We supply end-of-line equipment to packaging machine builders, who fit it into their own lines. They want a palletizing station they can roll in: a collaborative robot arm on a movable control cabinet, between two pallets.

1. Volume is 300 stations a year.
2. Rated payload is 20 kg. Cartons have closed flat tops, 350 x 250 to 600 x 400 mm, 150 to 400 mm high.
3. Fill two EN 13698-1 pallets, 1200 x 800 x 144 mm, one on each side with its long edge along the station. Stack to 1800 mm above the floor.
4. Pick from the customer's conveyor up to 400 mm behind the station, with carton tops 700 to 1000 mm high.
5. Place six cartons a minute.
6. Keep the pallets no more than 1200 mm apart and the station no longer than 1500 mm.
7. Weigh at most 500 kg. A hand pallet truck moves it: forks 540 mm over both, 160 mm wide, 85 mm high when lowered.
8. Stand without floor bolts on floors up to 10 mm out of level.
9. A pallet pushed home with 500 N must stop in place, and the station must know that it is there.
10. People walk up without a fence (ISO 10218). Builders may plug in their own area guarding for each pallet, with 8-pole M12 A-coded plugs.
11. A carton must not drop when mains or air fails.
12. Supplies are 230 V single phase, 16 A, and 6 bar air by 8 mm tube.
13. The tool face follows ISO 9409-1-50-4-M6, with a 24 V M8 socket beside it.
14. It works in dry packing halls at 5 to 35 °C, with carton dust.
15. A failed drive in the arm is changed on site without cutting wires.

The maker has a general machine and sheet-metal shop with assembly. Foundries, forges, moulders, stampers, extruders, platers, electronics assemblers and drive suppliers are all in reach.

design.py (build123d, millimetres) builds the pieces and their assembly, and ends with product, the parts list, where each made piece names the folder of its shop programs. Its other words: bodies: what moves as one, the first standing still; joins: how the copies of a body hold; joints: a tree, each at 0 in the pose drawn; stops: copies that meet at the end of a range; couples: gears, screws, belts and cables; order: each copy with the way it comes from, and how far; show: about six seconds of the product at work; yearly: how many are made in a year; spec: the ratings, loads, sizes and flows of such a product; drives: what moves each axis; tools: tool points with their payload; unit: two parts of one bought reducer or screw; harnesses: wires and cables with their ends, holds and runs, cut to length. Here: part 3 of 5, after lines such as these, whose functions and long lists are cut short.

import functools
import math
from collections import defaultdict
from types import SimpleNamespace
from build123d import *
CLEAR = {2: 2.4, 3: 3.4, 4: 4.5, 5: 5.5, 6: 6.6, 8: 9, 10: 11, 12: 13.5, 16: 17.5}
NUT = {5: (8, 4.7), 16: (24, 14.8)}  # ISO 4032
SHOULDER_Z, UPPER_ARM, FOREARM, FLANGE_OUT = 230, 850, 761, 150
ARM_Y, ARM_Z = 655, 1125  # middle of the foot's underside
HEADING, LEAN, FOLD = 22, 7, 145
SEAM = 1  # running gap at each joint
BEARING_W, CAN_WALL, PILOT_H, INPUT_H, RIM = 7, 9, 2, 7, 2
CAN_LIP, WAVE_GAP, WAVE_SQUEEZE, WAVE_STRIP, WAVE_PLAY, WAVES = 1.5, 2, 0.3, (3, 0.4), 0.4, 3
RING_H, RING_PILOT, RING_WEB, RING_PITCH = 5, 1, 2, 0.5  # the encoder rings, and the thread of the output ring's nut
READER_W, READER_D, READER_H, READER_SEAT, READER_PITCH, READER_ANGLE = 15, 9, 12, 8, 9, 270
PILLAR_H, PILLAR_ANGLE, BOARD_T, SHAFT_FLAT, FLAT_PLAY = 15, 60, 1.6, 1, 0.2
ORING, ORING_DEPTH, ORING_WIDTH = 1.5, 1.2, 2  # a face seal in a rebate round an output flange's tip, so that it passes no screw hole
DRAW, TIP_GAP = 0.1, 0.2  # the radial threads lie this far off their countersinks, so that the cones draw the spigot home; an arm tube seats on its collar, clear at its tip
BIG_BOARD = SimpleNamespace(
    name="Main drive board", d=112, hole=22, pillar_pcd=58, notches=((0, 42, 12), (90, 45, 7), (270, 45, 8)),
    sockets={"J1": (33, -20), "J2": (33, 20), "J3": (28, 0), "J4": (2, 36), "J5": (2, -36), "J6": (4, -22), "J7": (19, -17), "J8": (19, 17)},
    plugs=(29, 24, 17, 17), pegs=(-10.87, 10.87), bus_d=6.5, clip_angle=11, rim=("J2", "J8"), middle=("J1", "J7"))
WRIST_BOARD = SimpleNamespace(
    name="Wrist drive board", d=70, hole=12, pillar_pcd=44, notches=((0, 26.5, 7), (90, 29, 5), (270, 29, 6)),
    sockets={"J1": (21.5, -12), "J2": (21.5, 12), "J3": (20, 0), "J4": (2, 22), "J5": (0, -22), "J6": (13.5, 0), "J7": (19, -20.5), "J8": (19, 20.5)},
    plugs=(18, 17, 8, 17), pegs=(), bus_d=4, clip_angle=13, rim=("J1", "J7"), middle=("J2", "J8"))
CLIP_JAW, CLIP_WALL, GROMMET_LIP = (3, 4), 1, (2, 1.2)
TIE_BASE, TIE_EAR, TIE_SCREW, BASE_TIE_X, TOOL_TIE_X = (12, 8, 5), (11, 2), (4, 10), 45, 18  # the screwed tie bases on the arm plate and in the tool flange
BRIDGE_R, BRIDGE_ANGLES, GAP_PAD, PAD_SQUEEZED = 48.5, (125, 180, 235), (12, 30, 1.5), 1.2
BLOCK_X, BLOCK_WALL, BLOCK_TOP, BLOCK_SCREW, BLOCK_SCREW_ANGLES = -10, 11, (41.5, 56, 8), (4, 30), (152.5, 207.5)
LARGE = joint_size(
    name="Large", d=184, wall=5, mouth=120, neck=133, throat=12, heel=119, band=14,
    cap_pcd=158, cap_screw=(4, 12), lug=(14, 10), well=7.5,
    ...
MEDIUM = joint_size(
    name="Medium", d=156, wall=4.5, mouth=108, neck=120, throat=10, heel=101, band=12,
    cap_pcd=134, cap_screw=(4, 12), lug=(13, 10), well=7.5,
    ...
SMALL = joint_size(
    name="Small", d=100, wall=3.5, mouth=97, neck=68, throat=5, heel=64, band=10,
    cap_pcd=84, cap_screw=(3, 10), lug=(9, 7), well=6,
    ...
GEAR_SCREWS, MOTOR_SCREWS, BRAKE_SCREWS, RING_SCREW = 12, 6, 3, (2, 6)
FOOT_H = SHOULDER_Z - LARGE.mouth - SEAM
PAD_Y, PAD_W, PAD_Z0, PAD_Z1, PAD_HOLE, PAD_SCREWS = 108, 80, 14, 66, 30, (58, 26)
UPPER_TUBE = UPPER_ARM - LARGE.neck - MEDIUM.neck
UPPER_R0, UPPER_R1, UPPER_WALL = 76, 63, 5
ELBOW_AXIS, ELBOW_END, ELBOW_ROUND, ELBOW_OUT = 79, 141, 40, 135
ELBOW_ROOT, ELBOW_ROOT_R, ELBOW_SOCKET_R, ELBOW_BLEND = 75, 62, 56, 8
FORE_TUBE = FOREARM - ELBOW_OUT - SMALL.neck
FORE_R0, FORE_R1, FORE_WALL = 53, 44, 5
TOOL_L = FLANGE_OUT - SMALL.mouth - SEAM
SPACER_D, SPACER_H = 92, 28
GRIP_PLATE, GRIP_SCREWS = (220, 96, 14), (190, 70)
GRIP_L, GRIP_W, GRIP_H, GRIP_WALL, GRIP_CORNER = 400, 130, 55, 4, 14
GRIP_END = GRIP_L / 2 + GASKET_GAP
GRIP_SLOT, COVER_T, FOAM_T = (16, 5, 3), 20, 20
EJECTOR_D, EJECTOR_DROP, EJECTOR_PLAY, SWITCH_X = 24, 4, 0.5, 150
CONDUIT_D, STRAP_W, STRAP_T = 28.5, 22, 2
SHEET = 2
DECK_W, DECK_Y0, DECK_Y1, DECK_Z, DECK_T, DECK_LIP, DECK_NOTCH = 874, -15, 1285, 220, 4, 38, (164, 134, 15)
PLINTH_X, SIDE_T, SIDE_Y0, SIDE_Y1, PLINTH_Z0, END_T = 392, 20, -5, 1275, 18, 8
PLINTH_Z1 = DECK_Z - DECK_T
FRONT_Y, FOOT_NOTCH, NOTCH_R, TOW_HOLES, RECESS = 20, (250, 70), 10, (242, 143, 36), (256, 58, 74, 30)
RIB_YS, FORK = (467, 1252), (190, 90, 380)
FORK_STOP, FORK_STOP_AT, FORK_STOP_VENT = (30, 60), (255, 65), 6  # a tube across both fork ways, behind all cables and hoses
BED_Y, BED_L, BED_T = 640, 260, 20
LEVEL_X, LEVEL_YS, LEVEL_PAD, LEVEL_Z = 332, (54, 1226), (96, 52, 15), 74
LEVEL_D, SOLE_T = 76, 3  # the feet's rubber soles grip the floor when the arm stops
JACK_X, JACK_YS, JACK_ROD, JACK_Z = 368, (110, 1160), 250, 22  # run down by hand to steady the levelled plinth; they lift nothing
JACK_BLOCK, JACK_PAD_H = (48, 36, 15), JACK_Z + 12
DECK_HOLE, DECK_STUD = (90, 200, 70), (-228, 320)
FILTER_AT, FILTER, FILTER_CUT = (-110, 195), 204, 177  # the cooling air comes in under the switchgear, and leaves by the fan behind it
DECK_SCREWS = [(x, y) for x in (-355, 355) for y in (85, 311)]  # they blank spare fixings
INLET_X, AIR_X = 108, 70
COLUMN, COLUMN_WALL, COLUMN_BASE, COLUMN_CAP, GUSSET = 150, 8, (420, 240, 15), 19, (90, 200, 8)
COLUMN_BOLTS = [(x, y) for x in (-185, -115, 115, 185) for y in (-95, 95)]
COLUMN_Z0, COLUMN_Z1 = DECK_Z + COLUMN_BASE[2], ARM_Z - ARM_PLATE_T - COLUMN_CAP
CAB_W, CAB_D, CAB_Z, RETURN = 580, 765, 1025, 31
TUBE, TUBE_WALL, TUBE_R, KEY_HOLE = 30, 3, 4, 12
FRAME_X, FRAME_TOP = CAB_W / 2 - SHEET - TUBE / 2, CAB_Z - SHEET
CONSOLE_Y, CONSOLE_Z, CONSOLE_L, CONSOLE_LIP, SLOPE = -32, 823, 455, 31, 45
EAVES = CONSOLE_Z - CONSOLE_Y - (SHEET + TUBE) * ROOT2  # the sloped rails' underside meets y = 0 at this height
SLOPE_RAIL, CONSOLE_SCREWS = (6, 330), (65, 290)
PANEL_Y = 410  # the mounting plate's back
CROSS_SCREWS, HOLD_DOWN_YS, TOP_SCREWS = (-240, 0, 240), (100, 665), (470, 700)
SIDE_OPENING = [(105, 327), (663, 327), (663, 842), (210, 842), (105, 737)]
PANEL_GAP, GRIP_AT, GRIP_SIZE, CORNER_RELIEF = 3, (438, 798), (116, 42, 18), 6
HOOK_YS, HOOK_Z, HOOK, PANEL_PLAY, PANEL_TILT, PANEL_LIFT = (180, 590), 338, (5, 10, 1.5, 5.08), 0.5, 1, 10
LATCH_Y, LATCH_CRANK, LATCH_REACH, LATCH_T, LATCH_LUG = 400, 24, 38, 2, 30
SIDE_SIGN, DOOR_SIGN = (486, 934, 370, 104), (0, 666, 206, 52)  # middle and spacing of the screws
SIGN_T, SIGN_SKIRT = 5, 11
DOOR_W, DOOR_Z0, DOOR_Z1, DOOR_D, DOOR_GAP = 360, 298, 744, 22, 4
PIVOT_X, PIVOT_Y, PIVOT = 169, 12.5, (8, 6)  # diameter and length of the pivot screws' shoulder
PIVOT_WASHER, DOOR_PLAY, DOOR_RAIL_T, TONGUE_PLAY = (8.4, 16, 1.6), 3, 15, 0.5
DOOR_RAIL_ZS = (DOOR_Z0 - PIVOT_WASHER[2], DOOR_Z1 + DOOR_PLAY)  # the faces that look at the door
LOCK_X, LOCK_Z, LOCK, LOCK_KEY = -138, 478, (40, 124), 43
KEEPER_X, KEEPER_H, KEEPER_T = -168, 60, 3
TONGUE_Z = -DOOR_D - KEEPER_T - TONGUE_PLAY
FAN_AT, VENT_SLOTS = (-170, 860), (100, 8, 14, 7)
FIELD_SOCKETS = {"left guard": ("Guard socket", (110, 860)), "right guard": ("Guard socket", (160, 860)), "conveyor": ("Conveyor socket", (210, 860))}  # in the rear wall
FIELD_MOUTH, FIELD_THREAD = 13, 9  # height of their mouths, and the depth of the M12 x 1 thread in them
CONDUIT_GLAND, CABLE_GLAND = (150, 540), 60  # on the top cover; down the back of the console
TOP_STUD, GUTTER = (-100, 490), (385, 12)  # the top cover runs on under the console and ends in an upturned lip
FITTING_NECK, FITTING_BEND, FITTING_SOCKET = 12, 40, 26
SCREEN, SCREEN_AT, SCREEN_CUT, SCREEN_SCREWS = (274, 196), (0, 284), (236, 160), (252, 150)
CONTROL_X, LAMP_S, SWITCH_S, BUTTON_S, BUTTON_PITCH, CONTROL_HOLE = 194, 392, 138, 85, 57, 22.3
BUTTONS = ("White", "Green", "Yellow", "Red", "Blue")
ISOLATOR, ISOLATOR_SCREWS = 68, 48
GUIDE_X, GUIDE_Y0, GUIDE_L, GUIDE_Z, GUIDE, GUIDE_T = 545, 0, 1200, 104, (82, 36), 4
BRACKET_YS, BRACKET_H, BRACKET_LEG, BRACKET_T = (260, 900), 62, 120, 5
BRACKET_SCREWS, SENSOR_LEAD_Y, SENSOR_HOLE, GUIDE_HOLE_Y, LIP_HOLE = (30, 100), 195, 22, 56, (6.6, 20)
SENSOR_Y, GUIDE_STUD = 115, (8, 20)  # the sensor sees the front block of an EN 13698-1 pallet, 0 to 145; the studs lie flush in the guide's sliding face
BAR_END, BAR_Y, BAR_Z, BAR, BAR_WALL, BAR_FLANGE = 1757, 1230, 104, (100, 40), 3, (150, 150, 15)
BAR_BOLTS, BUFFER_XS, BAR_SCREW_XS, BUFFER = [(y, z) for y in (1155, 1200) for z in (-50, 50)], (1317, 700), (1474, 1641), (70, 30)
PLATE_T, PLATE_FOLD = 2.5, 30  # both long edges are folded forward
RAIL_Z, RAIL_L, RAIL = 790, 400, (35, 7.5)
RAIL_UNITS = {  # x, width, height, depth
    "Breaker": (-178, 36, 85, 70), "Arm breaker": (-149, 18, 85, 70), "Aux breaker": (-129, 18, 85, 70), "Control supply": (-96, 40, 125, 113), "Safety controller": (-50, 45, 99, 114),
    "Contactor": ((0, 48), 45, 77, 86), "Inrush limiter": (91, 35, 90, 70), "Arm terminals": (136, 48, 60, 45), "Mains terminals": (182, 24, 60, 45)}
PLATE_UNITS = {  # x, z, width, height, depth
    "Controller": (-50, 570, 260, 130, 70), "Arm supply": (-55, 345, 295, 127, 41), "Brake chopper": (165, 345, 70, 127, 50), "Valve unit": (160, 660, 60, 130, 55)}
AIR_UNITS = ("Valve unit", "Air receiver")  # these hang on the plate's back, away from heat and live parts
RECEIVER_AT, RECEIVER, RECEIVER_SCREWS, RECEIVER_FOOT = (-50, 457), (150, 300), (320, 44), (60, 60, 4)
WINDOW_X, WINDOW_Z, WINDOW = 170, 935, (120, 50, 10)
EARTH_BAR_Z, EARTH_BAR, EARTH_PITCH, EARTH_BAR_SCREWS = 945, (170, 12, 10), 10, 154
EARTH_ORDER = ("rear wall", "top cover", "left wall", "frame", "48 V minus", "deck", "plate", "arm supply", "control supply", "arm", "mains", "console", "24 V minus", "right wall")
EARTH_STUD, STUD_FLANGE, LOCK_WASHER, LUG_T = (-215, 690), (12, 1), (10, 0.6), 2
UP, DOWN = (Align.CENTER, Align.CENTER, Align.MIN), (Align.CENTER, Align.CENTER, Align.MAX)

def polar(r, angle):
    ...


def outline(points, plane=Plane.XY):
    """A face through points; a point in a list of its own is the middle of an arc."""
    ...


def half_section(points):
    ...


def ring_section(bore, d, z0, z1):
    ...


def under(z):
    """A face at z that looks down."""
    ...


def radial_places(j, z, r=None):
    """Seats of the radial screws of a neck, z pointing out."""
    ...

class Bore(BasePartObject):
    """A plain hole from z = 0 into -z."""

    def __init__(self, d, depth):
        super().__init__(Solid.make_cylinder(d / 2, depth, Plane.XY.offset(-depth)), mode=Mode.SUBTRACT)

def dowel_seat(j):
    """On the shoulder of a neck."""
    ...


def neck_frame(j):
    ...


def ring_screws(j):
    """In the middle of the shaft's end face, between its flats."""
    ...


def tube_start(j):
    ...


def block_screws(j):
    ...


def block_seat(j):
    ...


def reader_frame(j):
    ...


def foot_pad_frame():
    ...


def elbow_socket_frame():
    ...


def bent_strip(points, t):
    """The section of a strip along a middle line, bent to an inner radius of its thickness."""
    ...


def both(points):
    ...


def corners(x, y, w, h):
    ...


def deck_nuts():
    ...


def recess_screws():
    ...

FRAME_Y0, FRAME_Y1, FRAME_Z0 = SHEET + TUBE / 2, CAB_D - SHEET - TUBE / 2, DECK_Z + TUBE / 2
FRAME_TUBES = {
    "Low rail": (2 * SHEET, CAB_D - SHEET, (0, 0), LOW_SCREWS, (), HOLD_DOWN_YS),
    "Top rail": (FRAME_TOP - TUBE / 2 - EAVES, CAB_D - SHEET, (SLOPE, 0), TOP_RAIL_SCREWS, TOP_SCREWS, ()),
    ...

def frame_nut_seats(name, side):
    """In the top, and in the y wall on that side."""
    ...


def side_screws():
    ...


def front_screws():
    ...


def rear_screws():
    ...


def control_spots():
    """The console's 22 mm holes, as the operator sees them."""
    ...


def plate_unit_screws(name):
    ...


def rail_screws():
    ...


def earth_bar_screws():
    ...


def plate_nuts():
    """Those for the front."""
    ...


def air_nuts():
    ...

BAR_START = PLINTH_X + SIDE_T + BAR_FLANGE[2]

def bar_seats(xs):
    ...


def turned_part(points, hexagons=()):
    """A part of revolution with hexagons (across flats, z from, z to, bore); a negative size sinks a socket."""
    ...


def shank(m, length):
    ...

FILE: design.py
def make_pivot_screw():
    r, shoulder = PIVOT[0] / 2, PIVOT[1]
    return turned_part([*shank(6, shoulder + 11), (3, -shoulder), (r, -shoulder), (r, 0), (6.5, 0), (6.5, 5.5), (0, 5.5)], [(-4, 2.5, 5.5, 0)])


def make_levelling_foot():
    return turned_part([(0, SOLE_T), (LEVEL_D / 2, SOLE_T), (LEVEL_D / 2, 7), [(28, 14)], (14, 22), (8, 24), (8, 125), (0, 125)], [(17, 26, 36, 0)])


def make_jack_pad():
    return turned_part([(0, 0), (19, 0), (19, 8), (10, 16), (10, JACK_PAD_H), (6, JACK_PAD_H), (6, JACK_Z), (0, JACK_Z)])


def make_star_knob():
    """Moulded on the end of its screw, which lies at z = 0."""
    with BuildPart() as knob:
        with BuildSketch(Plane.XY.offset(-2)):
            Circle(36)
            with PolarLocations(43, 6):
                Circle(14, mode=Mode.SUBTRACT)
            fillet(vertices(), 4)
        extrude(amount=17)
        chamfer(knob.faces().sort_by(Axis.Z)[-1].edges(), 2.5)
        revolve(half_section([(0, -25), (12, -25), (13, -10), (24, -2), (0, -2)]), Axis.Z)
        Bore(12, 25)
    return knob.part


def make_buffer():
    d, h = BUFFER
    return turned_part([*shank(10, 28), (5, 0), (d / 2, 0), (d / 2, h - 5), (d / 2 - 5, h), (0, h)])


def barb(t):
    """It catches behind a sheet t thick."""
    return half_section([(-1, -t - 0.3), (0.9, -t - 0.3), (0, -t - 5), (-1, -t - 5)])


def make_flush_pocket(w, h, depth, recess, key):
    """A lock's case, whose barrel stands at key along y: its flange lies on z = 0, and its barbs catch behind the sheet."""
    with BuildPart() as pocket:
        with BuildSketch():
            RectangleRounded(w, h, 3)
        extrude(amount=2.5)
        Box(w - 10.4, h - 10.4, depth, align=DOWN)
        for turn in (0, 180):
            extrude(Rot(0, 0, turn) * Pos((w - 10.4) / 2, 0) * barb(SHEET), 12, both=True)
        with Locations((0, recess[0], 2.5)):
            Box(*recess[1:], depth, align=DOWN, mode=Mode.SUBTRACT)
        with Locations((0, key, 2.5)):
            Bore(16.1, depth + 3)
    return pocket.part


def make_flush_pull():
    length, width, depth = GRIP_SIZE
    key = GRIP_AT[0] - LATCH_Y
    with BuildPart() as pull:
        add(make_flush_pocket(width, length, depth, (0, width - 16, length - 16), key))
        revolve(Pos(0, key) * ring_section(15, 19.2, -depth, 2.5 - depth), Axis((0, key, 0), (0, 0, 1)), 90 + LATCH_LUG, mode=Mode.SUBTRACT)  # the barrel's quarter turn
    return pull.part


def make_latch_barrel():
    """In the floor of a pull."""
    floor, back = 2.5 - GRIP_SIZE[2], -GRIP_SIZE[2] - 0.1
    with BuildPart() as barrel:
        revolve(half_section([(0, floor + 1.5), (10, floor + 1.5), (10, floor), (8, floor), (8, back), (10, back), (10, TONGUE_Z), (0, TONGUE_Z)]), Axis.Z)
        revolve(ring_section(15, 19, back, floor), Axis.Z, LATCH_LUG)
        with Locations((0, 0, floor + 1.5)):
            Box(2, 9, 10, mode=Mode.SUBTRACT)
    return barrel.part


def make_latch_tongue():
    """Cranked round the pull, to just behind the panel frame."""
    root, tip = TONGUE_Z - LATCH_T / 2, -2 * SHEET - PANEL_PLAY - LATCH_T / 2
    with BuildPart() as tongue:
        extrude(Plane.XZ * bent_strip([(-9, root), (LATCH_CRANK, root), (LATCH_CRANK, tip), (LATCH_REACH, tip)], LATCH_T), 8, both=True)
    return tongue.part


def make_hook_stud():
    """Its knurled end is pressed flush into a side panel from the back."""
    (neck, head, thick, knurl), gap = HOOK, 2 * SHEET + PANEL_PLAY
    return turned_part([(0, 0), (knurl / 2, 0), (knurl / 2, SHEET), (neck / 2, SHEET), (neck / 2, gap), (head / 2, gap), (head / 2, gap + thick), (0, gap + thick)])


def make_air_filter():
    """A louvred frame, which snaps into the deck."""
    body = FILTER_CUT - 2
    with BuildPart() as filter_:
        with BuildSketch():
            RectangleRounded(FILTER, FILTER, 5)
        extrude(amount=6)
        Box(body, body, 18, align=DOWN)
        for turn in range(0, 360, 90):
            extrude(Rot(0, 0, turn) * Pos(body / 2 + 0.8, 0) * barb(DECK_T), 12, both=True)
        with GridLocations(0, 10, 1, 16):
            Box(body - 12, 7, 40, mode=Mode.SUBTRACT)
    return filter_.part


def receiver_axis():
    return RECEIVER[0] / 2 + 6


def make_air_receiver():
    """Its axis lies along x over two feet on z = 0, and its port looks along -x."""
    (d, length), (long, wide, t) = RECEIVER, RECEIVER_FOOT
    with BuildPart() as receiver:
        with Locations(Pos(0, 0, receiver_axis()) * Rot(0, 90, 0)):
            Cylinder(d / 2, length)
            fillet(receiver.edges().filter_by(GeomType.CIRCLE), 35)
            Cylinder(11, length / 2 + 10, align=DOWN)
        with GridLocations(RECEIVER_SCREWS[0] + 20 - long, 0, 2, 1):
            Box(long, wide, 2, align=UP)
        with GridLocations(RECEIVER_SCREWS[0] + 20 - 2 * long + t, 0, 2, 1):
            Box(t, wide, d / 4, align=UP)
        with Locations((0, 0, 2)), GridLocations(*RECEIVER_SCREWS, 2, 2):
            Bore(CLEAR[4], 2)
    return receiver.part


def make_lock_barrel():
    with BuildPart() as barrel:
        revolve(half_section([(0, 4), (10, 4), (10, 2.5), (8, 2.5), (8, -18.1), (10, -18.1), (10, TONGUE_Z), (0, TONGUE_Z)]), Axis.Z)
        with Locations((0, 0, 4)):
            Box(2, 9, 10, mode=Mode.SUBTRACT)
    return barrel.part


def make_lock_tongue():
    with BuildPart() as tongue:
        with BuildSketch():
            with Locations((-18, 0)):
                SlotOverall(56, 20)
        extrude(amount=-3)
    return tongue.part


def make_gland(thread, bore, flats, height, below=9):
    """Cable glands, conduit and air fittings: the shoulder lies on z = 0."""
    r = flats / 2 - 0.3
    return turned_part([(bore / 2, -below), (thread / 2, -below), (thread / 2, 0), (r, 0), (r, height - 4), (max(r - 4, bore / 2 + 0.8), height), (bore / 2, height)], [(flats, 0, 5, bore + 1)])


def fitting_mouth():
    return Pos(-FITTING_BEND - FITTING_SOCKET, 0, FITTING_NECK + FITTING_BEND) * Rot(0, -90, 0)


def make_conduit_fitting():
    """An elbow that takes the conduit lying along the cabinet's top."""
    with BuildPart() as fitting:
        add(make_gland(25, 20, 36, FITTING_NECK))
        with BuildSketch(Plane.XY.offset(FITTING_NECK)):
            Circle(13)
            Circle(10, mode=Mode.SUBTRACT)
        revolve(axis=Axis((-FITTING_BEND, 0, FITTING_NECK), (0, -1, 0)), revolution_arc=90)
        with Locations(fitting_mouth()):
            Cylinder(18, FITTING_SOCKET, align=DOWN)
            Bore(CONDUIT_D, FITTING_SOCKET - 2)
            Bore(20, FITTING_SOCKET)
    return fitting.part


def make_snap_bush(d, t):
    """It lines a cable hole through plate t thick."""
    r, catch = d / 2 - 0.1, -t - 0.3
    return turned_part([(r - 1.5, -t - 8), (r - 0.4, -t - 8), (r + 0.7, catch), (r, catch), (r, 0), (r + 4, 0), (r + 4, 2), (r - 0.5, 2), (r - 1.5, 1)])


def make_window_trim():
    """A strip of channel section round the edge of a cable window, whose sheet lies under z = 0."""
    w, h, r = WINDOW
    with BuildPart() as trim:
        for lip, z, height in ((0, -PLATE_T, PLATE_T), (4, 0, 1), (4, -PLATE_T - 1, 1)):
            with BuildSketch(Plane.XY.offset(z)):
                RectangleRounded(w + 2 * lip, h + 2 * lip, r + lip)
                RectangleRounded(w - 3, h - 3, r - 1.5, mode=Mode.SUBTRACT)
            extrude(amount=height)
    return trim.part


def make_earth_bar():
    """Its ways run along y, each under a clamping screw."""
    with BuildPart() as bar:
        Box(*EARTH_BAR, align=UP)
        with Locations((0, 0, EARTH_BAR[2])):
            with GridLocations(EARTH_PITCH, 0, len(EARTH_ORDER), 1):
                Cylinder(3.2, 3, align=UP)
            with GridLocations(EARTH_BAR_SCREWS, 0, 2, 1):
                Bore(CLEAR[4], EARTH_BAR[2])
    return bar.part


def make_barrel_unit(thread, length, head):
    """A lamp, button, sensor or socket for a round hole; head: its outline above z = 0."""
    return turned_part([(0, -length), (thread / 2, -length), (thread / 2, 0), *head])


def make_field_socket():
    """M12 to IEC 61076-2-101; it gives out 24 V, so it has the female contacts and the inside thread."""
    floor = FIELD_MOUTH - FIELD_THREAD
    return make_barrel_unit(16, 14, [(9.5, 0), (9.5, 3), (7.5, 3), (7.5, FIELD_MOUTH), (6, FIELD_MOUTH), (6, floor), (0, floor)])


def make_guard_plug():
    """Its tip seats on the seal in the socket's floor."""
    return turned_part([(0, 0), (6, 0), (6, FIELD_THREAD + 1), (7.5, FIELD_THREAD + 1), (7.5, 25), (6, 27), (0, 27)])


def make_legend_holder():
    with BuildPart() as holder:
        with BuildSketch():
            with Locations((0, -11)):
                RectangleRounded(30, 52, 3)
        extrude(amount=1.5)
        Cylinder(14.8, 11, align=UP)
        with Locations((0, -27, 0)):
            Box(28, 17, 4, align=UP)
        with Locations((0, 0, 11)):
            Bore(CONTROL_HOLE, 11)
            Bore(25.2, 5)
    return holder.part


def make_screen_case():
    with BuildPart() as case:
        with BuildSketch():
            RectangleRounded(*SCREEN, 4)
        extrude(amount=6)
        chamfer(case.faces().sort_by(Axis.Z)[-1].edges(), 1)
        Box(SCREEN_CUT[0] - 2, SCREEN_CUT[1] - 2, 36, align=DOWN)
        with Locations((0, 0, 6)):
            Box(SCREEN[0] - 36, SCREEN[1] - 36, 2, align=DOWN, mode=Mode.SUBTRACT)
        with Locations(under(0)), GridLocations(*SCREEN_SCREWS, 2, 2):
            Bore(4, 5)
    return case.part


def make_block(w, h, depth):
    with BuildPart() as block:
        Box(w, h, depth, align=UP)
    return block.part


def make_isolator_handle():
    with BuildPart() as handle:
        with BuildSketch():
            RectangleRounded(ISOLATOR, ISOLATOR, 4)
        extrude(amount=7)
        revolve(half_section([(23, 7), (28, 7), (27, 24), (23, 24)]), Axis.Z)
        with BuildSketch(Plane.XY.offset(7)):
            SlotOverall(52, 12, rotation=90)
        extrude(amount=27, taper=3)
        with Locations(under(0)), GridLocations(ISOLATOR_SCREWS, ISOLATOR_SCREWS, 2, 2):
            Bore(4, 6)
    return handle.part


def make_isolator_switch():
    """z runs from the back of the console into the cabinet."""
    with BuildPart() as switch:
        Box(60, 60, 3, align=UP)
        Box(38, 56, 60, align=UP)
        Cylinder(4, SHEET, align=DOWN)
        with Locations((0, 0, 3)), GridLocations(ISOLATOR_SCREWS, ISOLATOR_SCREWS, 2, 2):
            Bore(CLEAR[4], 3)
    return switch.part


def make_din_rail():
    """Top-hat rail to EN 60715, 35 x 7.5."""
    w, h = RAIL
    half = [(13.5, 0), (13.5, h - 1), (w / 2, h - 1), (w / 2, h), (12.5, h), (12.5, 1)]
    with BuildPart() as rail:
        extrude(outline(half + [(-y, z) for y, z in half[::-1]], Plane.YZ), RAIL_L / 2, both=True)
        with Locations(*[(x, 0, 1) for x, _ in rail_screws()]):
            Bore(CLEAR[4], 1)
    return rail.part


def make_rail_unit(name):
    """Its foot clips round the rail; its terminals look up and down."""
    _, w, h, depth = RAIL_UNITS[name]
    top = RAIL[1]
    half = [(RAIL[0] / 2 + 1, 4), (h / 2, 4), (h / 2, 0.7 * depth), (h / 2 - 12, 0.7 * depth), (h / 2 - 12, top + depth)]
    lip = RAIL[0] / 2
    foot = [(0.6 - lip, top - 1), (-lip, top - 1), (-lip, top), (lip, top), (lip, top - 1), (lip - 0.6, top - 1)]
    with BuildPart() as unit:
        extrude(outline(half + [(-y, z) for y, z in half[::-1]] + foot, Plane.YZ), w / 2, both=True)
        with Locations((0, 0, top + depth)):
            Box(w - 8, h / 4, 3, mode=Mode.SUBTRACT)
    return unit.part


def make_plate_unit(name):
    """A case with fixing ears and cooling slots."""
    _, _, w, h, depth = PLATE_UNITS[name]
    with BuildPart() as unit:
        Box(w, h + 28, 2, align=UP)
        Box(w, h, depth, align=UP)
        with Locations((0, 0, depth)), GridLocations(12, 0, int(w / 12) - 2, 1):
            Box(5, h / 2, 4, mode=Mode.SUBTRACT)
        with Locations((0, 0, 2)), GridLocations(w - 20, h + 14, 2, 2):
            Bore(CLEAR[4], 2)
    return unit.part


def make_fan():
    with BuildPart() as fan:
        with BuildSketch():
            RectangleRounded(120, 120, 6)
            Circle(57, mode=Mode.SUBTRACT)
            Circle(22)
            with PolarLocations(39, 7):
                Rectangle(44, 14, rotation=20)
            with GridLocations(105, 105, 2, 2):
                Circle(2, mode=Mode.SUBTRACT)
        extrude(amount=25)
    return fan.part


def make_supply_socket():
    """The bulkhead housing of the heavy-duty connector, with its insert; z points away from the foot."""
    with BuildPart() as socket:
        with BuildSketch():
            RectangleRounded(PAD_SCREWS[0] + 12, PAD_SCREWS[1] + 14, 4)
        extrude(amount=4)
        with BuildSketch():
            RectangleRounded(48, 38, 5)
        extrude(amount=28)
        Cylinder(PAD_HOLE / 2 - 1, 6, align=DOWN)
        with Locations((0, 0, 4)), GridLocations(*PAD_SCREWS, 2, 2):
            Bore(CLEAR[4], 4)
    return socket.part


def make_supply_plug():
    with BuildPart() as plug:
        with BuildSketch():
            RectangleRounded(54, 42, 6)
        extrude(amount=48, taper=3)
        revolve(half_section([(0, 48), (13, 48), (13, 54), (11, 54), (11, 58), (13.5, 58), (13.5, 68), (9, 73), (0, 73)]), Axis.Z)
    return plug.part


def make_plug_lever():
    with BuildPart() as lever:
        with Locations((0, 23, 2)):
            Box(60, 9, 22, align=(Align.CENTER, Align.MIN, Align.MIN))
        with Locations(*[(x, 0, -14) for x in (-28.5, 28.5)]):
            Box(3, 32, 24, align=(Align.CENTER, Align.MIN, Align.MIN))
        with Locations(*[Pos(x, 6, -8) * Rot(0, 90, 0) for x in (-26, 26)]):
            Cylinder(3, 4)
    return lever.part


# ---------------------------------------------------------------- where the links stand
def frame(origin, x, z):
    return Plane(origin, x_dir=x, z_dir=z).location


def way(place, direction=(0, 0, 1)):
    return [round(v, 6) for v in (place * Pos(direction)).position - place.position]


def point(place, *at):
    return [round(v, 3) for v in (place * Pos(*at)).position]


GAP = Pos(0, 0, SEAM)
FOOT = Pos(0, ARM_Y, ARM_Z)
# For each joint: the frame of its output, which is fast to the link on its mouth side, and the frame of its housing
OUT1 = FOOT * Pos(0, 0, FOOT_H) * GAP
J1 = OUT1 * Rot(0, 0, 180 - HEADING)
OUT2 = J1 * neck_frame(LARGE) * GAP
J2 = OUT2 * Rot(0, 0, 180 - LEAN)
UPPER = J2 * neck_frame(LARGE)
J3 = J2 * Pos(UPPER_ARM, 0, LARGE.mouth - MEDIUM.mouth) * Rot(0, 0, 180)
OUT3 = J3 * Rot(0, 0, FOLD - 180)
ELBOW = OUT3 * under(-SEAM)
FORE = ELBOW * elbow_socket_frame()
J4 = OUT3 * Pos(FOREARM, 0, SMALL.mouth - ELBOW_AXIS - SEAM) * Rot(0, 180, 0)
OUT4 = J4 * Rot(0, 0, FOLD - LEAN - 270)
J5 = OUT4 * (neck_frame(SMALL) * GAP).inverse()
OUT5 = J5 * Rot(0, 0, -90)
J6 = OUT5 * (neck_frame(SMALL) * GAP).inverse()
OUT6 = J6 * Rot(0, 0, 90 + HEADING)
TOOL = OUT6 * GAP.inverse()
TOOL_FACE = TOOL * Pos(0, 0, -TOOL_L)
GRIPPER = TOOL_FACE * Pos(0, 0, -SPACER_H - GRIP_PLATE[2] - GRIP_H)
EXHAUST = point(GRIPPER, GRIP_END + COVER_T - 2, 0, GRIP_H / 2 - EJECTOR_DROP)
SOCKET = FOOT * foot_pad_frame()
# Axis, size, housing, output, body of the housing, body of the output
AXES = [("J1", LARGE, J1, OUT1, "shoulder", "frame"), ("J2", LARGE, J2, OUT2, "upper arm", "shoulder"), ("J3", MEDIUM, J3, OUT3, "upper arm", "forearm"),
        ("J4", SMALL, J4, OUT4, "forearm", "wrist 1"), ("J5", SMALL, J5, OUT5, "wrist 1", "wrist 2"), ("J6", SMALL, J6, OUT6, "wrist 2", "tool")]

# The split grommets in the boards' middle holes, by hole and grip, and each joint's
GROMMETS = {"Bus grommet": (BIG_BOARD.hole, BIG_BOARD.bus_d), "Elbow grommet": (BIG_BOARD.hole, WRIST_BOARD.bus_d), "Wrist grommet": (WRIST_BOARD.hole, WRIST_BOARD.bus_d), "Tool lead grommet": (WRIST_BOARD.hole, 2.5)}
GROMMET_OF = {"J1": "Bus grommet", "J2": "Bus grommet", "J3": "Elbow grommet", "J4": "Wrist grommet", "J5": "Wrist grommet", "J6": "Tool lead grommet"}

CONSOLE = frame((0, CONSOLE_Y, CONSOLE_Z), (1, 0, 0), (0, -1, 1))
OUTLET = CONSOLE * Pos(0, CONSOLE_L, -CABLE_GLAND) * Rot(-90, 0, 0)
PLATE = frame((0, PANEL_Y - PLATE_T, 0), (1, 0, 0), (0, -1, 0))
PAN = frame((0, FRONT_Y + END_T + RECESS[3], RECESS[2]), (1, 0, 0), (0, -1, 0))
REAR = frame((0, CAB_D, 0), (1, 0, 0), (0, -1, 0))


def unit_seat(name):
    """Under the middle of a unit on the mounting plate, z pointing away from the plate."""
    seat = PLATE * Pos(*(RECEIVER_AT if name == "Air receiver" else PLATE_UNITS[name][:2]))
    return seat * Pos(0, 0, -PLATE_T) * Rot(0, 180, 0) if name in AIR_UNITS else seat


def facing(y):
    """x to the right, y up, z toward the operator."""
    return frame((0, y, 0), (1, 0, 0), (0, -1, 0))


def sideways(x):
    """x to the rear, y up, z to the right."""
    return frame((x, 0, 0), (0, 1, 0), (1, 0, 0))


def on_side(side, x, y, z):
    """A seat that looks out of the left (-1) or right (1) side."""
    return Pos(side * x, y, z) * Rot(0, 90 * side, 0)


# An earth stud inside each piece that is coated on its own: its seat, with the lug along x, and the copy that it stands on. It is welded on,
# or pressed through the sheet whose thickness follows
EARTHS = {
    "deck": (frame((*DECK_STUD, DECK_Z), (0, 1, 0), (0, 0, 1)), "Deck-1", DECK_T),
    "plate": (PLATE * Pos(*EARTH_STUD) * Rot(0, 0, -90), "Mounting plate-1", PLATE_T),
    "frame": (frame((TUBE / 2 - FRAME_X, 275, FRAME_TOP - TUBE / 2), (0, 1, 0), (1, 0, 0)), "Top rail-1"),
    "upper post": (frame((FRAME_X, SHEET + TUBE, 700), (-1, 0, 0), (0, 1, 0)), "Front post-2"),
    "lower post": (frame((FRAME_X, SHEET + TUBE, 600), (-1, 0, 0), (0, 1, 0)), "Front post-2"),
    "front wall": (frame((210, SHEET, 640), (0, 0, 1), (0, 1, 0)), "Front wall-1"),
    "door": (frame((110, SHEET, 490), (0, 0, 1), (0, 1, 0)), "Door-1"),
    "console": (CONSOLE * Pos(70, 410, -SHEET) * Rot(180, 0, 0), "Console-1"),
    "top cover": (frame((*TOP_STUD, FRAME_TOP), (-1, 0, 0), (0, 0, -1)), "Top cover-1", SHEET),
    "rear wall": (frame((-130, CAB_D - SHEET, 965), (-1, 0, 0), (0, -1, 0)), "Rear wall-1"),
    "left wall": (frame((SHEET - CAB_W / 2, 240, 920), (0, 0, 1), (1, 0, 0)), "Left wall-1"),
    "right wall": (frame((CAB_W / 2 - SHEET, 240, 920), (0, 0, 1), (-1, 0, 0)), "Right wall-1"),
    "left strap": (frame((SHEET - CAB_W / 2, 190, 885), (0, -1, 0), (1, 0, 0)), "Left wall-1"),
    "right strap": (frame((CAB_W / 2 - SHEET, 190, 885), (0, -1, 0), (-1, 0, 0)), "Right wall-1"),
    "left panel": (frame((SHEET - CAB_W / 2, 280, 760), (0, 0, -1), (1, 0, 0)), "Side panel-1"),
    "right panel": (frame((CAB_W / 2 - SHEET, 280, 760), (0, 0, -1), (-1, 0, 0)), "Side panel-2")}


def cone_r(r0, r1, z0, z1, z):
    return r0 + (r1 - r0) * (z - z0) / (z1 - z0)


def upper_r(z):
    return cone_r(UPPER_R0, UPPER_R1, 32, UPPER_TUBE - 22, z)


def fore_r(z):
    return cone_r(FORE_R0, FORE_R1, 12, FORE_TUBE - 30, z)


# Each strap: its frame (x toward the holder), the link's radius at its two edges, its body, and what it is wound round
STRAPS = {
    "Upper arm strap, low": (UPPER * Pos(0, 0, 48) * Rot(0, 0, -84), upper_r(48 - STRAP_W / 2), upper_r(48 + STRAP_W / 2), "upper arm", "Upper arm tube-1"),
    "Upper arm strap, high": (UPPER * Pos(0, 0, 538) * Rot(0, 0, -98), upper_r(538 - STRAP_W / 2), upper_r(538 + STRAP_W / 2), "upper arm", "Upper arm tube-1"),
    "Forearm strap, high": (FORE * Pos(0, 0, -STRAP_W / 2) * Rot(0, 0, 175), ELBOW_SOCKET_R, ELBOW_SOCKET_R, "forearm", "Elbow-1"),
    "Forearm strap, low": (FORE * Pos(0, 0, 440) * Rot(0, 0, 85), fore_r(440 - STRAP_W / 2), fore_r(440 + STRAP_W / 2), "forearm", "Forearm tube-1"),
    "Wrist strap": (J5 * Pos(0, 0, 26) * Rot(0, 0, 116), SMALL.r, SMALL.r, "wrist 1", "Small housing-2")}
BUCKLES = {"Upper arm strap, low": -26, "Upper arm strap, high": 34}  # degrees from the holder
SWIVELS = {"Upper arm strap, high": -25, "Forearm strap, high": 130}  # these clips are turned, so that the conduit's loop stands beside the elbow without sagging there


def on_strap(name, angle=0):
    place, low, high, *_ = STRAPS[name]
    return place * Rot(0, 0, angle) * Pos((low + high) / 2 + STRAP_T, 0, 0) * Rot(0, math.degrees(math.atan2(high - low, STRAP_W)), 0)


def holder_frame(name):
    return on_strap(name) * Rot(SWIVELS.get(name, 0), 0, 0)


# ---------------------------------------------------------------- copies, joins and the order of assembly
places, bodies, joins, earth_studs, field_sockets = defaultdict(list), defaultdict(list, frame=[]), [], {}, {}


class Bench:
    """The steps of one assembly, in their order."""

    def __init__(self, body="frame"):
        self.body, self.steps = body, []

    def copy(self, piece, place, body=None, **fixed):
        places[piece].append(place)
        name = f"{piece}-{len(places[piece])}"
        bodies[body or self.body].append(name)
        joins.extend([name, other, how] for how, others in fixed.items() for other in ([others] if isinstance(others, str) else others))
        return name

    def step(self, names, direction, travel):
        self.steps.append({"put": names, "from": direction, "travel": travel} if self.steps else {"put": names})

    def lead(self, names, *moves):
        """Copies whose way in, from their place outward, has several moves."""
        self.steps.append({"put": names, "path": list(moves)})

    def put(self, piece, place, travel=50, side=(0, 0, 1), body=None, **fixed):
        """One copy, which comes from that side of its own frame; fixed: how it is joined, and to what."""
        name = self.copy(piece, place, body, **fixed)
        self.step([name], way(place, side), travel)
        return name

    def many(self, piece, spots, travel=30, side=(0, 0, 1), body=None, **fixed):
        by_way = defaultdict(list)
        for spot in spots:
            by_way[tuple(way(spot, side))].append(self.copy(piece, spot, body, **fixed))
        for direction, names in by_way.items():
            self.step(names, list(direction), travel)
        return [name for names in by_way.values() for name in names]

    def screws(self, kind, size, spots, body=None):
        return self.many(f"{kind} screw M{size[0]}x{size[1]}", spots, size[1] + 4, body=body)

    def wrap(self, piece, place, body=None, **fixed):
        """A band, ring, strap or trim, which is stretched or bent into its place."""
        name = self.copy(piece, place, body, **fixed)
        self.steps.append({"put": [name], "in_place": "opened"})
        return name

    def earth(self, name):
        """A stud and its nut, under which the lead's lug lies."""
        seat, copy, *sheet = EARTHS[name]
        if sheet:
            stud = self.put("Earth stud", seat * Pos(0, 0, -sheet[0]), 20, (0, 0, -1), press=copy)
        else:
            stud, seat = self.put("Weld stud", seat, 15, weld=copy), seat * Pos(0, 0, STUD_FLANGE[1])
        self.put("Earth nut", seat * Pos(0, 0, LUG_T), 15)
        earth_studs[name] = stud, seat

    def group(self, name, bench):
        self.steps.append({"group": name, "steps": bench.steps})
        return [f"@{name}"]

    def join_in(self, name, bench, direction, travel):
        self.step(self.group(name, bench), direction, travel)


def circle_of(place, d, count, start=0):
    return [place * Pos(*polar(d / 2, start + 360 * k / count), 0) for k in range(count)]


def spots_on(place, points, flip=False):
    return [place * Pos(x, y, 0) * Rot(180 * flip, 0, 0) for x, y in points]


def build_plinth(main):
    weld = Bench()
    deck = weld.put("Deck", Pos(0, 0, DECK_Z) * Rot(0, 180, 0))
    weld.many("Clinch nut M6", [Pos(x, y, PLINTH_Z1) * under(0) for x, y in deck_nuts()], 45, press=deck)
    weld.earth("deck")
    sides = [weld.put("Plinth side", sideways(x), 220, (0, -1, 0), weld=deck) for x in (-PLINTH_X - SIDE_T, PLINTH_X)]
    weld.put("Column bed", Pos(0, BED_Y, PLINTH_Z1 - BED_T), 220, (0, 0, -1), weld=[deck, *sides])
    weld.many("Jack block", [Pos(x, y, PLINTH_Z1) * under(0) for x, y in both([(JACK_X, y) for y in JACK_YS])], 220, weld=deck)
    ends = [weld.put("Plinth front", facing(FRONT_Y + END_T), 220, (0, -1, 0), weld=[deck, *sides])]
    ends += [weld.put("Plinth rib", facing(y + END_T), 220, (0, -1, 0), weld=[deck, *sides]) for y in RIB_YS]
    weld.put("Fork stop", Pos(0, *FORK_STOP_AT), 100, (0, 0, -1), weld=sides)
    pads = [(k, y, end) for k in (0, 1) for y, end in zip(LEVEL_YS, (ends[0], ends[2]))]
    for k, y, end in pads:
        weld.put("Foot pad", Pos((2 * k - 1) * LEVEL_X, y, LEVEL_Z) * Rot(0, 0, 180 * (1 - k)), 90, (0, 0, -1), weld=[sides[k], end])
    main.steps += weld.steps
    for k, y, _ in pads:  # each foot screws into its pad, and is locked from below
        foot, spot = Bench(), Pos((2 * k - 1) * LEVEL_X, y, 0)
        foot.step([foot.copy("Levelling foot", spot), foot.copy("Foot sole", spot)], [0, 0, 1], 0)
        foot.put("Nut M16", spot * Pos(0, 0, LEVEL_Z - NUT[16][1]), 70)
        main.join_in(f"foot {k} {y}", foot, [0, 0, -1], 130)
    main.screws("Button", (6, 10), [Pos(x, y, DECK_Z) for x, y in DECK_SCREWS])
    main.put("Deck bush", Pos(*DECK_HOLE[:2], DECK_Z), 20, snap=deck)
    main.put("Air filter", Pos(*FILTER_AT, DECK_Z), 30, snap=deck)
    pan = Bench()
    pan.put("Socket pan", PAN)
    for piece, m, spot in (("Cable gland", 20, Pos(INLET_X, -12, SHEET)), ("Air inlet", 16, Pos(AIR_X, 6, SHEET))):
        pan.put(piece, PAN * spot)
        pan.put(f"Lock nut M{m}", PAN * spot * under(-SHEET))
    main.lead(main.group("socket pan", pan), [0, 15, 0], [0, 0, -120])
    main.screws("Button", (5, 8), spots_on(facing(FRONT_Y + END_T + SHEET), recess_screws(), True))

    column = Bench()
    base = column.put("Column base", Pos(0, BED_Y, DECK_Z))
    tube = column.put("Column", Pos(0, ARM_Y, COLUMN_Z0), weld=base)
    for turn in (0, 180):
        column.put("Gusset", Pos(0, ARM_Y, COLUMN_Z0) * Rot(0, 0, turn) * Pos(COLUMN / 2, GUSSET[2] / 2, 0) * Rot(90, 0, 0), 100, (1, 0, 0), weld=[base, tube])
    column.put("Column cap", Pos(0, ARM_Y, COLUMN_Z1), weld=tube)
    main.join_in("column", column, [0, 0, 1], 100)
    main.screws("Cap", (16, 35), [Pos(x, BED_Y + y, COLUMN_Z0) for x, y in COLUMN_BOLTS])


def build_frame(main):
    weld, low, posts, tops = Bench(), [], [], []
    crosses = [(FRAME_Y0, FRAME_Z0, -1), (PANEL_Y + TUBE / 2, FRAME_Z0, -1), (FRAME_Y0, EAVES - 2 - TUBE / 2, -1), (PANEL_Y + TUBE / 2, FRAME_TOP - TUBE / 2, -1), (FRAME_Y1, FRAME_TOP - TUBE / 2, 1)]
    sides = []
    for x in (-FRAME_X, FRAME_X):
        side = Bench()
        low.append(side.put("Low rail", frame((x, 0, FRAME_Z0), (0, 1, 0), (0, 0, 1))))
        posts.append(side.put("Front post", frame((x, FRAME_Y0, 0), (0, 0, 1), (0, 1, 0)), 50, (1, 0, 0), weld=low[-1]))
        rear = side.put("Rear post", frame((x, FRAME_Y1, 0), (0, 0, 1), (0, 1, 0)), 50, (1, 0, 0), weld=low[-1])
        tops.append(side.put("Top rail", frame((x, 0, FRAME_TOP - TUBE / 2), (0, 1, 0), (0, 0, 1)), weld=rear))
        side.put("Slope rail", CONSOLE * Pos(x, 0, -SHEET - TUBE / 2) * Rot(0, 0, 90), weld=[posts[-1], tops[-1]])
        sides.append(side)
    weld.steps += sides[0].steps
    for (y, z, look), ends in zip(crosses, (low, low, posts, tops, tops)):
        joins.append([weld.put("Cross rail", frame((0, y, z), (1, 0, 0), (0, look, 0)), 50, (1, 0, 0), weld=ends[0]), ends[1], "weld"])
    for z in (DOOR_RAIL_ZS[0] - DOOR_RAIL_T, DOOR_RAIL_ZS[1]):
        joins.append([weld.put("Door rail", Pos(0, 0, z), 50, (1, 0, 0), weld=posts[0]), posts[1], "weld"])
    weld.put("Door keeper", facing(DOOR_D + KEEPER_T) * Pos(0, LOCK_Z + LOCK_KEY), 50, (1, 0, 0), weld=posts[0])
    weld.join_in("frame side", sides[1], [1, 0, 0], 50)
    for name in ("frame", "upper post", "lower post"):
        weld.earth(name)
    for name in FRAME_TUBES:  # set after coating, in the faces that look out
        for k, place in enumerate(places[name], 1):
            outward = 1 if place.position.X * way(place, (0, 1, 0))[0] > 0 else -1
            weld.many("Rivet nut M5", [place * seat for seat in frame_nut_seats(name, outward)], 15, crimp=f"{name}-{k}")  # upset behind the wall
    main.join_in("cabinet frame", weld, [0, 0, 1], 920)
    for x in (-FRAME_X, FRAME_X):
        main.lead([main.copy("Cap screw M6x16", Pos(x, y, DECK_Z + TUBE_WALL)) for y in HOLD_DOWN_YS], [0, 0, 60], [x, 0, 0])


def rail_spots(name):
    xs = RAIL_UNITS[name][0]
    return xs if isinstance(xs, tuple) else (xs,)


def build_switchgear(main):
    gear = Bench()
    plate = gear.put("Mounting plate", PLATE * Pos(0, 0, -PLATE_T))
    gear.earth("plate")
    gear.many("Clinch nut M4", spots_on(PLATE * Pos(0, 0, -PLATE_T), plate_nuts(), True), 10, press=plate)
    gear.many("Clinch nut M4", spots_on(PLATE, air_nuts()), 10, press=plate)
    for spot in spots_on(PLATE, both([(WINDOW_X, WINDOW_Z)])):
        gear.wrap("Window trim", spot)
    gear.put("Earth bar", PLATE * Pos(0, EARTH_BAR_Z))
    gear.screws("Button", (4, 16), spots_on(PLATE * Pos(0, 0, EARTH_BAR[2]), earth_bar_screws()))
    rail = gear.put("Mounting rail", PLATE * Pos(0, RAIL_Z))
    gear.screws("Button", (4, 8), spots_on(PLATE * Pos(0, 0, 1), rail_screws()))
    for name in RAIL_UNITS:
        for x in rail_spots(name):
            gear.put(name, PLATE * Pos(x, RAIL_Z), 20, snap=rail)
    for name in PLATE_UNITS:
        if name not in AIR_UNITS:
            gear.put(name, unit_seat(name), 100)
            gear.screws("Button", (4, 8), spots_on(PLATE * Pos(0, 0, 2), plate_unit_screws(name)))
    main.lead(main.group("switchgear", gear), [0, -8, 0], [0, 0, 830])
    for z, aside in ((FRAME_Z0, 60), (FRAME_TOP - TUBE / 2, 0)):
        main.lead([main.copy("Button screw M5x16", PLATE * Pos(x, z)) for x in CROSS_SCREWS], [0, -20, 0], [0, -160, aside], [0, 0, 900])
    for name in AIR_UNITS:
        main.lead([main.copy(name, unit_seat(name))], [0, 6, 0], [math.copysign(520, unit_seat(name).position.X), 0, 0])
        main.screws("Button", (4, 8), spots_on(PLATE * Pos(0, 0, -PLATE_T - 2), plate_unit_screws(name), True))
    front = Bench()
    front.put("Front wall", facing(SHEET))
    front.earth("front wall")
    main.join_in("front wall", front, [0, -1, 0], 60)
    main.screws("Button", (5, 16), spots_on(facing(0), front_screws()))


def build_console(main):
    top = Bench()
    top.put("Top cover", Pos(0, 0, FRAME_TOP))
    top.earth("top cover")
    top.put("Conduit fitting", Pos(*CONDUIT_GLAND, CAB_Z))
    top.put("Lock nut M25", Pos(*CONDUIT_GLAND, FRAME_TOP) * under(0))
    main.join_in("top cover", top, [0, 0, 1], 140)
    main.screws("Button", (5, 16), [Pos(x, y, CAB_Z) for x, y in both([(FRAME_X, y) for y in TOP_SCREWS])])

    desk, spots, back = Bench(), {name: CONSOLE * Pos(*at) for name, at in control_spots().items()}, under(-SHEET)
    desk.put("Console", CONSOLE * Rot(0, 180, 0))
    desk.earth("console")
    desk.put("Arm cable gland", OUTLET, 15)
    desk.put("Lock nut M25", OUTLET * back, 15)
    screen = CONSOLE * Pos(*SCREEN_AT)
    desk.step([desk.copy("Touch screen", screen), desk.copy("Screen glass", screen * Pos(0, 0, 4))], way(CONSOLE), 50)
    desk.screws("Button", (4, 6), spots_on(screen * Pos(0, 0, -SHEET), corners(0, 0, *SCREEN_SCREWS), True))
    desk.put("Isolator handle", spots["isolator"])
    desk.put("Isolator", spots["isolator"] * back, 70)
    desk.screws("Button", (4, 10), spots_on(spots["isolator"] * back * Pos(0, 0, 3), corners(0, 0, ISOLATOR_SCREWS, ISOLATOR_SCREWS)))
    for name in BUTTONS:
        desk.put("Legend holder", spots[name])
        desk.put(f"{name} button", spots[name] * Pos(0, 0, 6), 60)
    desk.put("Stop disc", spots["stop"])
    desk.put("Stop button", spots["stop"] * Pos(0, 0, 2), 60)
    for name in ("left lamp", "right lamp"):
        desk.step([desk.copy("Lamp base", spots[name]), desk.copy("Lamp dome", spots[name] * Pos(0, 0, 13))], way(CONSOLE), 50)
    desk.many("Lock nut M22", [spot * back for name, spot in spots.items() if name != "isolator"], 55)
    main.join_in("console", desk, way(CONSOLE), 200)
    main.screws("Button", (5, 16), spots_on(CONSOLE, both([(FRAME_X, s) for s in CONSOLE_SCREWS])))


def hang_door(main):
    door, face = Bench("door"), facing(0)
    leaf = door.put("Door", frame((0, 0, 0), (-1, 0, 0), (0, 1, 0)))
    door.earth("door")
    door.put("Door sign plate", facing(SHEET + SIGN_T) * Pos(*DOOR_SIGN[:2]), 30, (0, 0, -1))
    door.screws("Button", (4, 12), spots_on(face, corners(*DOOR_SIGN)))
    door.many("Nylon nut M4", spots_on(facing(SHEET + SIGN_T), corners(*DOOR_SIGN), True))
    key = face * Pos(LOCK_X, LOCK_Z + LOCK_KEY)
    door.step([door.copy("Lock case", face * Pos(LOCK_X, LOCK_Z), snap=leaf), door.copy("Lock barrel", key, "lock")], [0, -1, 0], 40)
    main.put("Pivot washer", Pos(PIVOT_X, PIVOT_Y, DOOR_RAIL_ZS[0]), 40, (0, -1, 0))
    main.join_in("door", door, [0, -1, 0], 60)
    for spot in (Pos(PIVOT_X, PIVOT_Y, DOOR_RAIL_ZS[0] + PIVOT[1]), Pos(PIVOT_X, PIVOT_Y, DOOR_RAIL_ZS[1] - PIVOT[1]) * under(0)):
        main.lead([main.copy("Pivot screw", spot)], way(spot, (0, 0, 25)), [0, 100, 0], [400, 0, 0])
    main.put("Lock tongue", key * Pos(0, 0, TONGUE_Z), 10, (0, 0, -1), "lock")


def close_cabinet(main):
    rear = Bench()
    rear.put("Rear wall", REAR)
    rear.earth("rear wall")
    rear.put("Fan", REAR * Pos(*FAN_AT, SHEET))
    rear.screws("Button", (4, 10), spots_on(REAR, corners(*FAN_AT, 105, 105), True))
    for name, (piece, at) in FIELD_SOCKETS.items():
        field_sockets[name] = rear.put(piece, REAR * Pos(*at) * under(0))
        rear.put("Lock nut M16", REAR * Pos(*at, SHEET))
        if piece == "Guard socket":
            rear.put("Guard plug", REAR * Pos(*at) * under(FIELD_THREAD - FIELD_MOUTH))
    main.join_in("rear wall", rear, [0, 1, 0], 60)
    main.screws("Button", (5, 16), spots_on(REAR, rear_screws(), True))
    for side, name in ((-1, "Left wall"), (1, "Right wall")):
        wall, x, hand = Bench(), CAB_W / 2, name.split()[0].lower()

        def layer(depth, t):
            return sideways(side * (x - depth) - t * (side > 0))

        sheet = wall.put(name, frame((side * x, 0, 0), (0, -side, 0), (-side, 0, 0)))
        wall.put("Panel frame", layer(SHEET, SHEET), 30, (0, 0, -side), weld=sheet)  # spot welded
        wall.earth(f"{hand} wall")
        wall.earth(f"{hand} strap")
        panel, key = Bench(), frame((side * x, LATCH_Y, GRIP_AT[1]), (0, 0, 1), (side, 0, 0))
        teal = panel.put("Side panel", layer(0, SHEET))
        panel.many("Hook stud", [on_side(side, x, y, HOOK_Z) * under(0) for y in HOOK_YS], 20, press=teal)
        panel.earth(f"{hand} panel")
        pull = frame((side * x, *GRIP_AT), (0, 0, side), (side, 0, 0))
        panel.step([panel.copy("Flush pull", pull, snap=teal), panel.copy("Latch barrel", key * Rot(0, 0, 270 * (side < 0)), f"{hand} latch")], [side, 0, 0], 40)
        wall.lead(wall.group(f"{hand} panel", panel), [0, 0, PANEL_LIFT], [50 * side, 0, 0])
        wall.steps[-1]["turn"] = {"at": [side * (x - SHEET), 0, SIDE_OPENING[0][1] + PANEL_GAP], "axis": [0, 1, 0], "angle": side * PANEL_TILT}
        wall.put("Latch tongue", key, 30, (0, 0, -1), f"{hand} latch")
        wall.put("Side sign plate", layer(SHEET, SIGN_T) * Pos(*SIDE_SIGN[:2]), 30, (0, 0, -side))
        wall.screws("Button", (4, 12), [on_side(side, x, y, z) for y, z in corners(*SIDE_SIGN)])
        wall.many("Nylon nut M4", [on_side(side, x - SHEET - SIGN_T, y, z) * under(0) for y, z in corners(*SIDE_SIGN)])
        main.join_in(name, wall, [side, 0, 0], 50)
        main.screws("Button", (5, 16), [on_side(side, x, y, z) for y, z in side_screws()])


LATCHES = [(f"{hand} latch", side, [f"Latch barrel-{k}", f"Flush pull-{k}"]) for k, hand, side in ((1, "left", -1), (2, "right", 1))]
JACKS = {f"jack {k}": spot for k, spot in enumerate(both([(JACK_X, y) for y in JACK_YS]), 1)}


def fit_jacks(main):
    for body, (x, y) in JACKS.items():
        screw, knob = [main.copy(piece, Pos(x, y, JACK_Z + JACK_ROD), body) for piece in ("Jack screw", "Star knob")]
        main.step([screw, knob], [0, 0, 1], 260)
        main.put("Jack pad", Pos(x, y, 0), 40, (0, 0, -1), body)  # set with threadlocker


def build_guides(main):
    for side in (-1, 1):
        flip = Pos(0, 0, GUIDE_Z) * Rot(0, 90 - 90 * side, 0)
        main.many("Guide bracket", [flip * Pos(0, y, 0) for y in BRACKET_YS], 60, (1, 0, 0))
        main.screws("Cap", (8, 20), [on_side(side, PLINTH_X + SIDE_T + BRACKET_T, y - s, GUIDE_Z) for y in BRACKET_YS for s in BRACKET_SCREWS])
        main.put("Sensor lead bush", on_side(side, PLINTH_X + SIDE_T + BRACKET_T, SENSOR_LEAD_Y, GUIDE_Z), 40, snap=f"Plinth side-{1 + (side > 0)}")
        guide = Bench()
        channel = guide.put("Pallet guide", flip * Pos(GUIDE_X, 0, 0) * Rot(0, -90, 0))
        seats = [on_side(side, GUIDE_X, y + s, GUIDE_Z) for y in BRACKET_YS for s in BRACKET_SCREWS]
        guide.many("Guide stud", [seat * under(0) for seat in seats], 30, (0, 0, -1), press=channel)
        guide.put("Pallet sensor", on_side(side, GUIDE_X, SENSOR_Y, GUIDE_Z), 60, (0, 0, -1))
        guide.put("Lock nut M18", on_side(side, GUIDE_X - GUIDE_T, SENSOR_Y, GUIDE_Z) * under(0), 60)
        main.join_in(f"guide {side}", guide, [side, 0, 0], 70)
        main.lead([main.copy("Nylon nut M8", seat * under(-GUIDE_T - BRACKET_T)) for seat in seats], [-50 * side, 0, 0], [0, 0, 160])
        bar, middle = Bench(), Pos(0, BAR_Y + BAR[1] / 2, BAR_Z) * Rot(0, 90 - 90 * side, 0)
        tube = bar.put("Stop bar", middle)
        bar.put("Bar flange", Pos(0, 0, BAR_Z) * Rot(0, 90 - 90 * side, 0) * sideways(PLINTH_X + SIDE_T), 30, (0, 0, -1), weld=tube)
        bar.put("Bar end", middle * sideways(BAR_END - BAR_WALL), weld=tube)
        for m, xs in ((10, BUFFER_XS), (6, BAR_SCREW_XS)):
            bar.many(f"Rivet nut M{m}", [middle * seat for seat in bar_seats(xs)], crimp=tube)
        main.join_in(f"stop bar {side}", bar, [0, 1, 0], 170)
        main.screws("Cap", (10, 30), [on_side(side, BAR_START, y, BAR_Z + z) for y, z in BAR_BOLTS])
        main.many("Buffer", spots_on(facing(BAR_Y), [(side * x, BAR_Z) for x in BUFFER_XS]), 35)
        main.screws("Button", (6, 16), spots_on(facing(BAR_Y), [(side * x, BAR_Z) for x in BAR_SCREW_XS]))  # they blank spare fixings


def build_joint(axis, j, at, out, link, driven):
    """A housing with its module, output, encoders and board; gives the bench and the names that the drive needs. Both encoder rings unscrew, which frees brake, flange and module."""
    rotor, size, inward, outward = f"{axis} rotor", j.name, way(at), way(at, (0, 0, -1))
    module = Bench(link)
    gear = [module.copy(f"{size} reducer case", at), module.copy(f"{size} reducer output", out, driven), module.copy(f"{size} wave generator", at, rotor)]
    module.step(gear, inward, 0)
    spindle, seat = Bench(rotor), at * Pos(0, 0, j.tube_seat)
    shaft = spindle.put(f"{size} rotor shaft", at)
    magnets = spindle.put(f"{size} rotor", at, 90, glue=shaft)
    steady = [spindle.copy(f"{size} tube bearing outer ring", seat, glue=shaft), spindle.copy(f"{size} tube bearing inner ring", seat, driven)]
    spindle.step(steady, outward, 50)
    module.join_in(f"{axis} spindle", spindle, inward, 20)
    module.screws("Cap", j.in_screw, circle_of(at * Pos(0, 0, j.stack1), j.in_pcd, MOTOR_SCREWS), rotor)
    seat = at * Pos(0, 0, j.bearing_z)
    rings = [module.copy(f"{size} bearing inner ring", seat, rotor, press=shaft), module.copy(f"{size} bearing outer ring", seat)]
    module.step(rings, inward, 50)
    module.put(f"{size} wave spring", seat * Pos(0, 0, BEARING_W - WAVE_SQUEEZE))
    motor = Bench(link)
    can = motor.put(f"{size} motor can", at)
    stator = motor.put(f"{size} stator", at, 60, (0, 0, -1), glue=can)
    module.join_in(f"{axis} motor", motor, inward, 90)
    module.screws("Cap", j.tie_screw, circle_of(at * Pos(0, 0, j.can_end), j.tie_pcd, MOTOR_SCREWS, 30))
    brake = module.copy(f"{size} brake", at)
    module.step([brake, module.copy(f"{size} brake disc", at, rotor)], inward, 40)
    module.screws("Cap", j.brake_screw, circle_of(at * Pos(0, 0, j.brake_end), j.brake_pcd, BRAKE_SCREWS, 60 + PILLAR_ANGLE))
    module.put(f"{size} motor encoder ring", at * Pos(0, 0, j.ring_z), 20, body=rotor)
    module.screws("Cap", RING_SCREW, spots_on(at * Pos(0, 0, j.shaft_end + RING_WEB), ring_screws(j)), rotor)
    if j.board is BIG_BOARD:
        block = module.put(f"{size} heat block", at)  # on thermal paste
        module.screws("Cap", BLOCK_SCREW, spots_on(at * Pos(0, 0, block_seat(j)), block_screws(j)))
        module.many("Gap pad", [at * Rot(0, 0, angle) * Pos(BRIDGE_R, 0, j.board_z - PAD_SQUEEZED) for angle in BRIDGE_ANGLES], 10, glue=block)

    bench = Bench(link)
    housing = bench.put(f"{size} housing", at)
    bench.join_in(f"{axis} module", module, outward, j.board_z + 5)  # with heat paste in the sleeve
    bench.screws("Cap", (j.flange_m, j.flange_screw), [spot * under(0) for spot in circle_of(at * Pos(0, 0, j.seat - j.flange_t), j.flange_pcd, GEAR_SCREWS, 15)])
    output = Bench(driven)
    flange = output.put(f"{size} output flange", out)
    output.put(f"{size} cable tube", out, 30, glue=flange)
    output.wrap(f"{size} O-ring", out * Pos(0, 0, ORING_DEPTH / 2 - SEAM - j.spigot_l))
    bench.join_in(f"{axis} output", output, outward, j.tube_end + 15)
    bench.screws("Cap", j.out_screw, [spot * under(0) for spot in circle_of(out * Pos(0, 0, tube_start(j)), j.out_pcd, GEAR_SCREWS)], driven)
    bench.put(f"{size} output encoder ring", out * Pos(0, 0, j.tube_collar), 100, body=driven)
    bench.put(f"{size} ring nut", out * Pos(0, 0, j.tube_collar + RING_WEB), 100, body=driven)
    reader = bench.put("Encoder head", at * reader_frame(j), 100)
    bench.screws("Cap", (2, 12), spots_on(at * reader_frame(j) * Pos(0, 0, READER_SEAT), [(0, -READER_PITCH / 2), (0, READER_PITCH / 2)]))
    bench.many("Pillar M3x15", circle_of(at * Pos(0, 0, j.brake_end), j.board.pillar_pcd, 3, PILLAR_ANGLE))
    board = bench.put(j.board.name, at * Pos(0, 0, j.board_z), 90)
    bench.screws("Cap", (3, 8), circle_of(at * Pos(0, 0, j.board_z + BOARD_T), j.board.pillar_pcd, 3, PILLAR_ANGLE))
    seat = at * Pos(0, 0, j.board_z) * Rot(0, 0, j.board.clip_angle)
    clip = bench.copy("Main rim clip" if j.board is BIG_BOARD else "Wrist rim clip", seat, clamp=board)
    bench.lead([clip], way(seat, (CLIP_JAW[0] + 0.5, 0, 0)), way(seat, (0, -CLIP_JAW[1], 0)), way(seat, (0, 0, 15)), way(seat, (-15, 0, 90)))
    return SimpleNamespace(bench=bench, housing=housing, gear=gear, stator=stator, magnets=magnets, brake=brake, reader=reader, board=board, clip=clip)


def fit_tie_base(bench, seat):
    bench.put("Tie base", seat)
    bench.screws("Button", TIE_SCREW, [seat * Pos(0, *TIE_EAR)])


def set_dowel(bench, j, neck, copy, body):
    """Half of it stands out of the neck's shoulder."""
    d, length, _ = j.dowel
    bench.put(f"Dowel {d}x{length}", neck * dowel_seat(j) * Pos(0, 0, -length / 2), 30, body=body, press=copy)


def close_neck(main, j, neck, body, band=True):
    """The radial screws of a neck, each bearing on the outer flank of its countersink, and the band over them."""
    main.screws("Sunk", j.radial_screw, [neck * spot * Pos(0, 0, DRAW) for spot in radial_places(j, DRAW - j.band / 2)], body)
    if band:
        main.wrap(f"{j.name} band", neck * Pos(0, 0, -j.band), body)
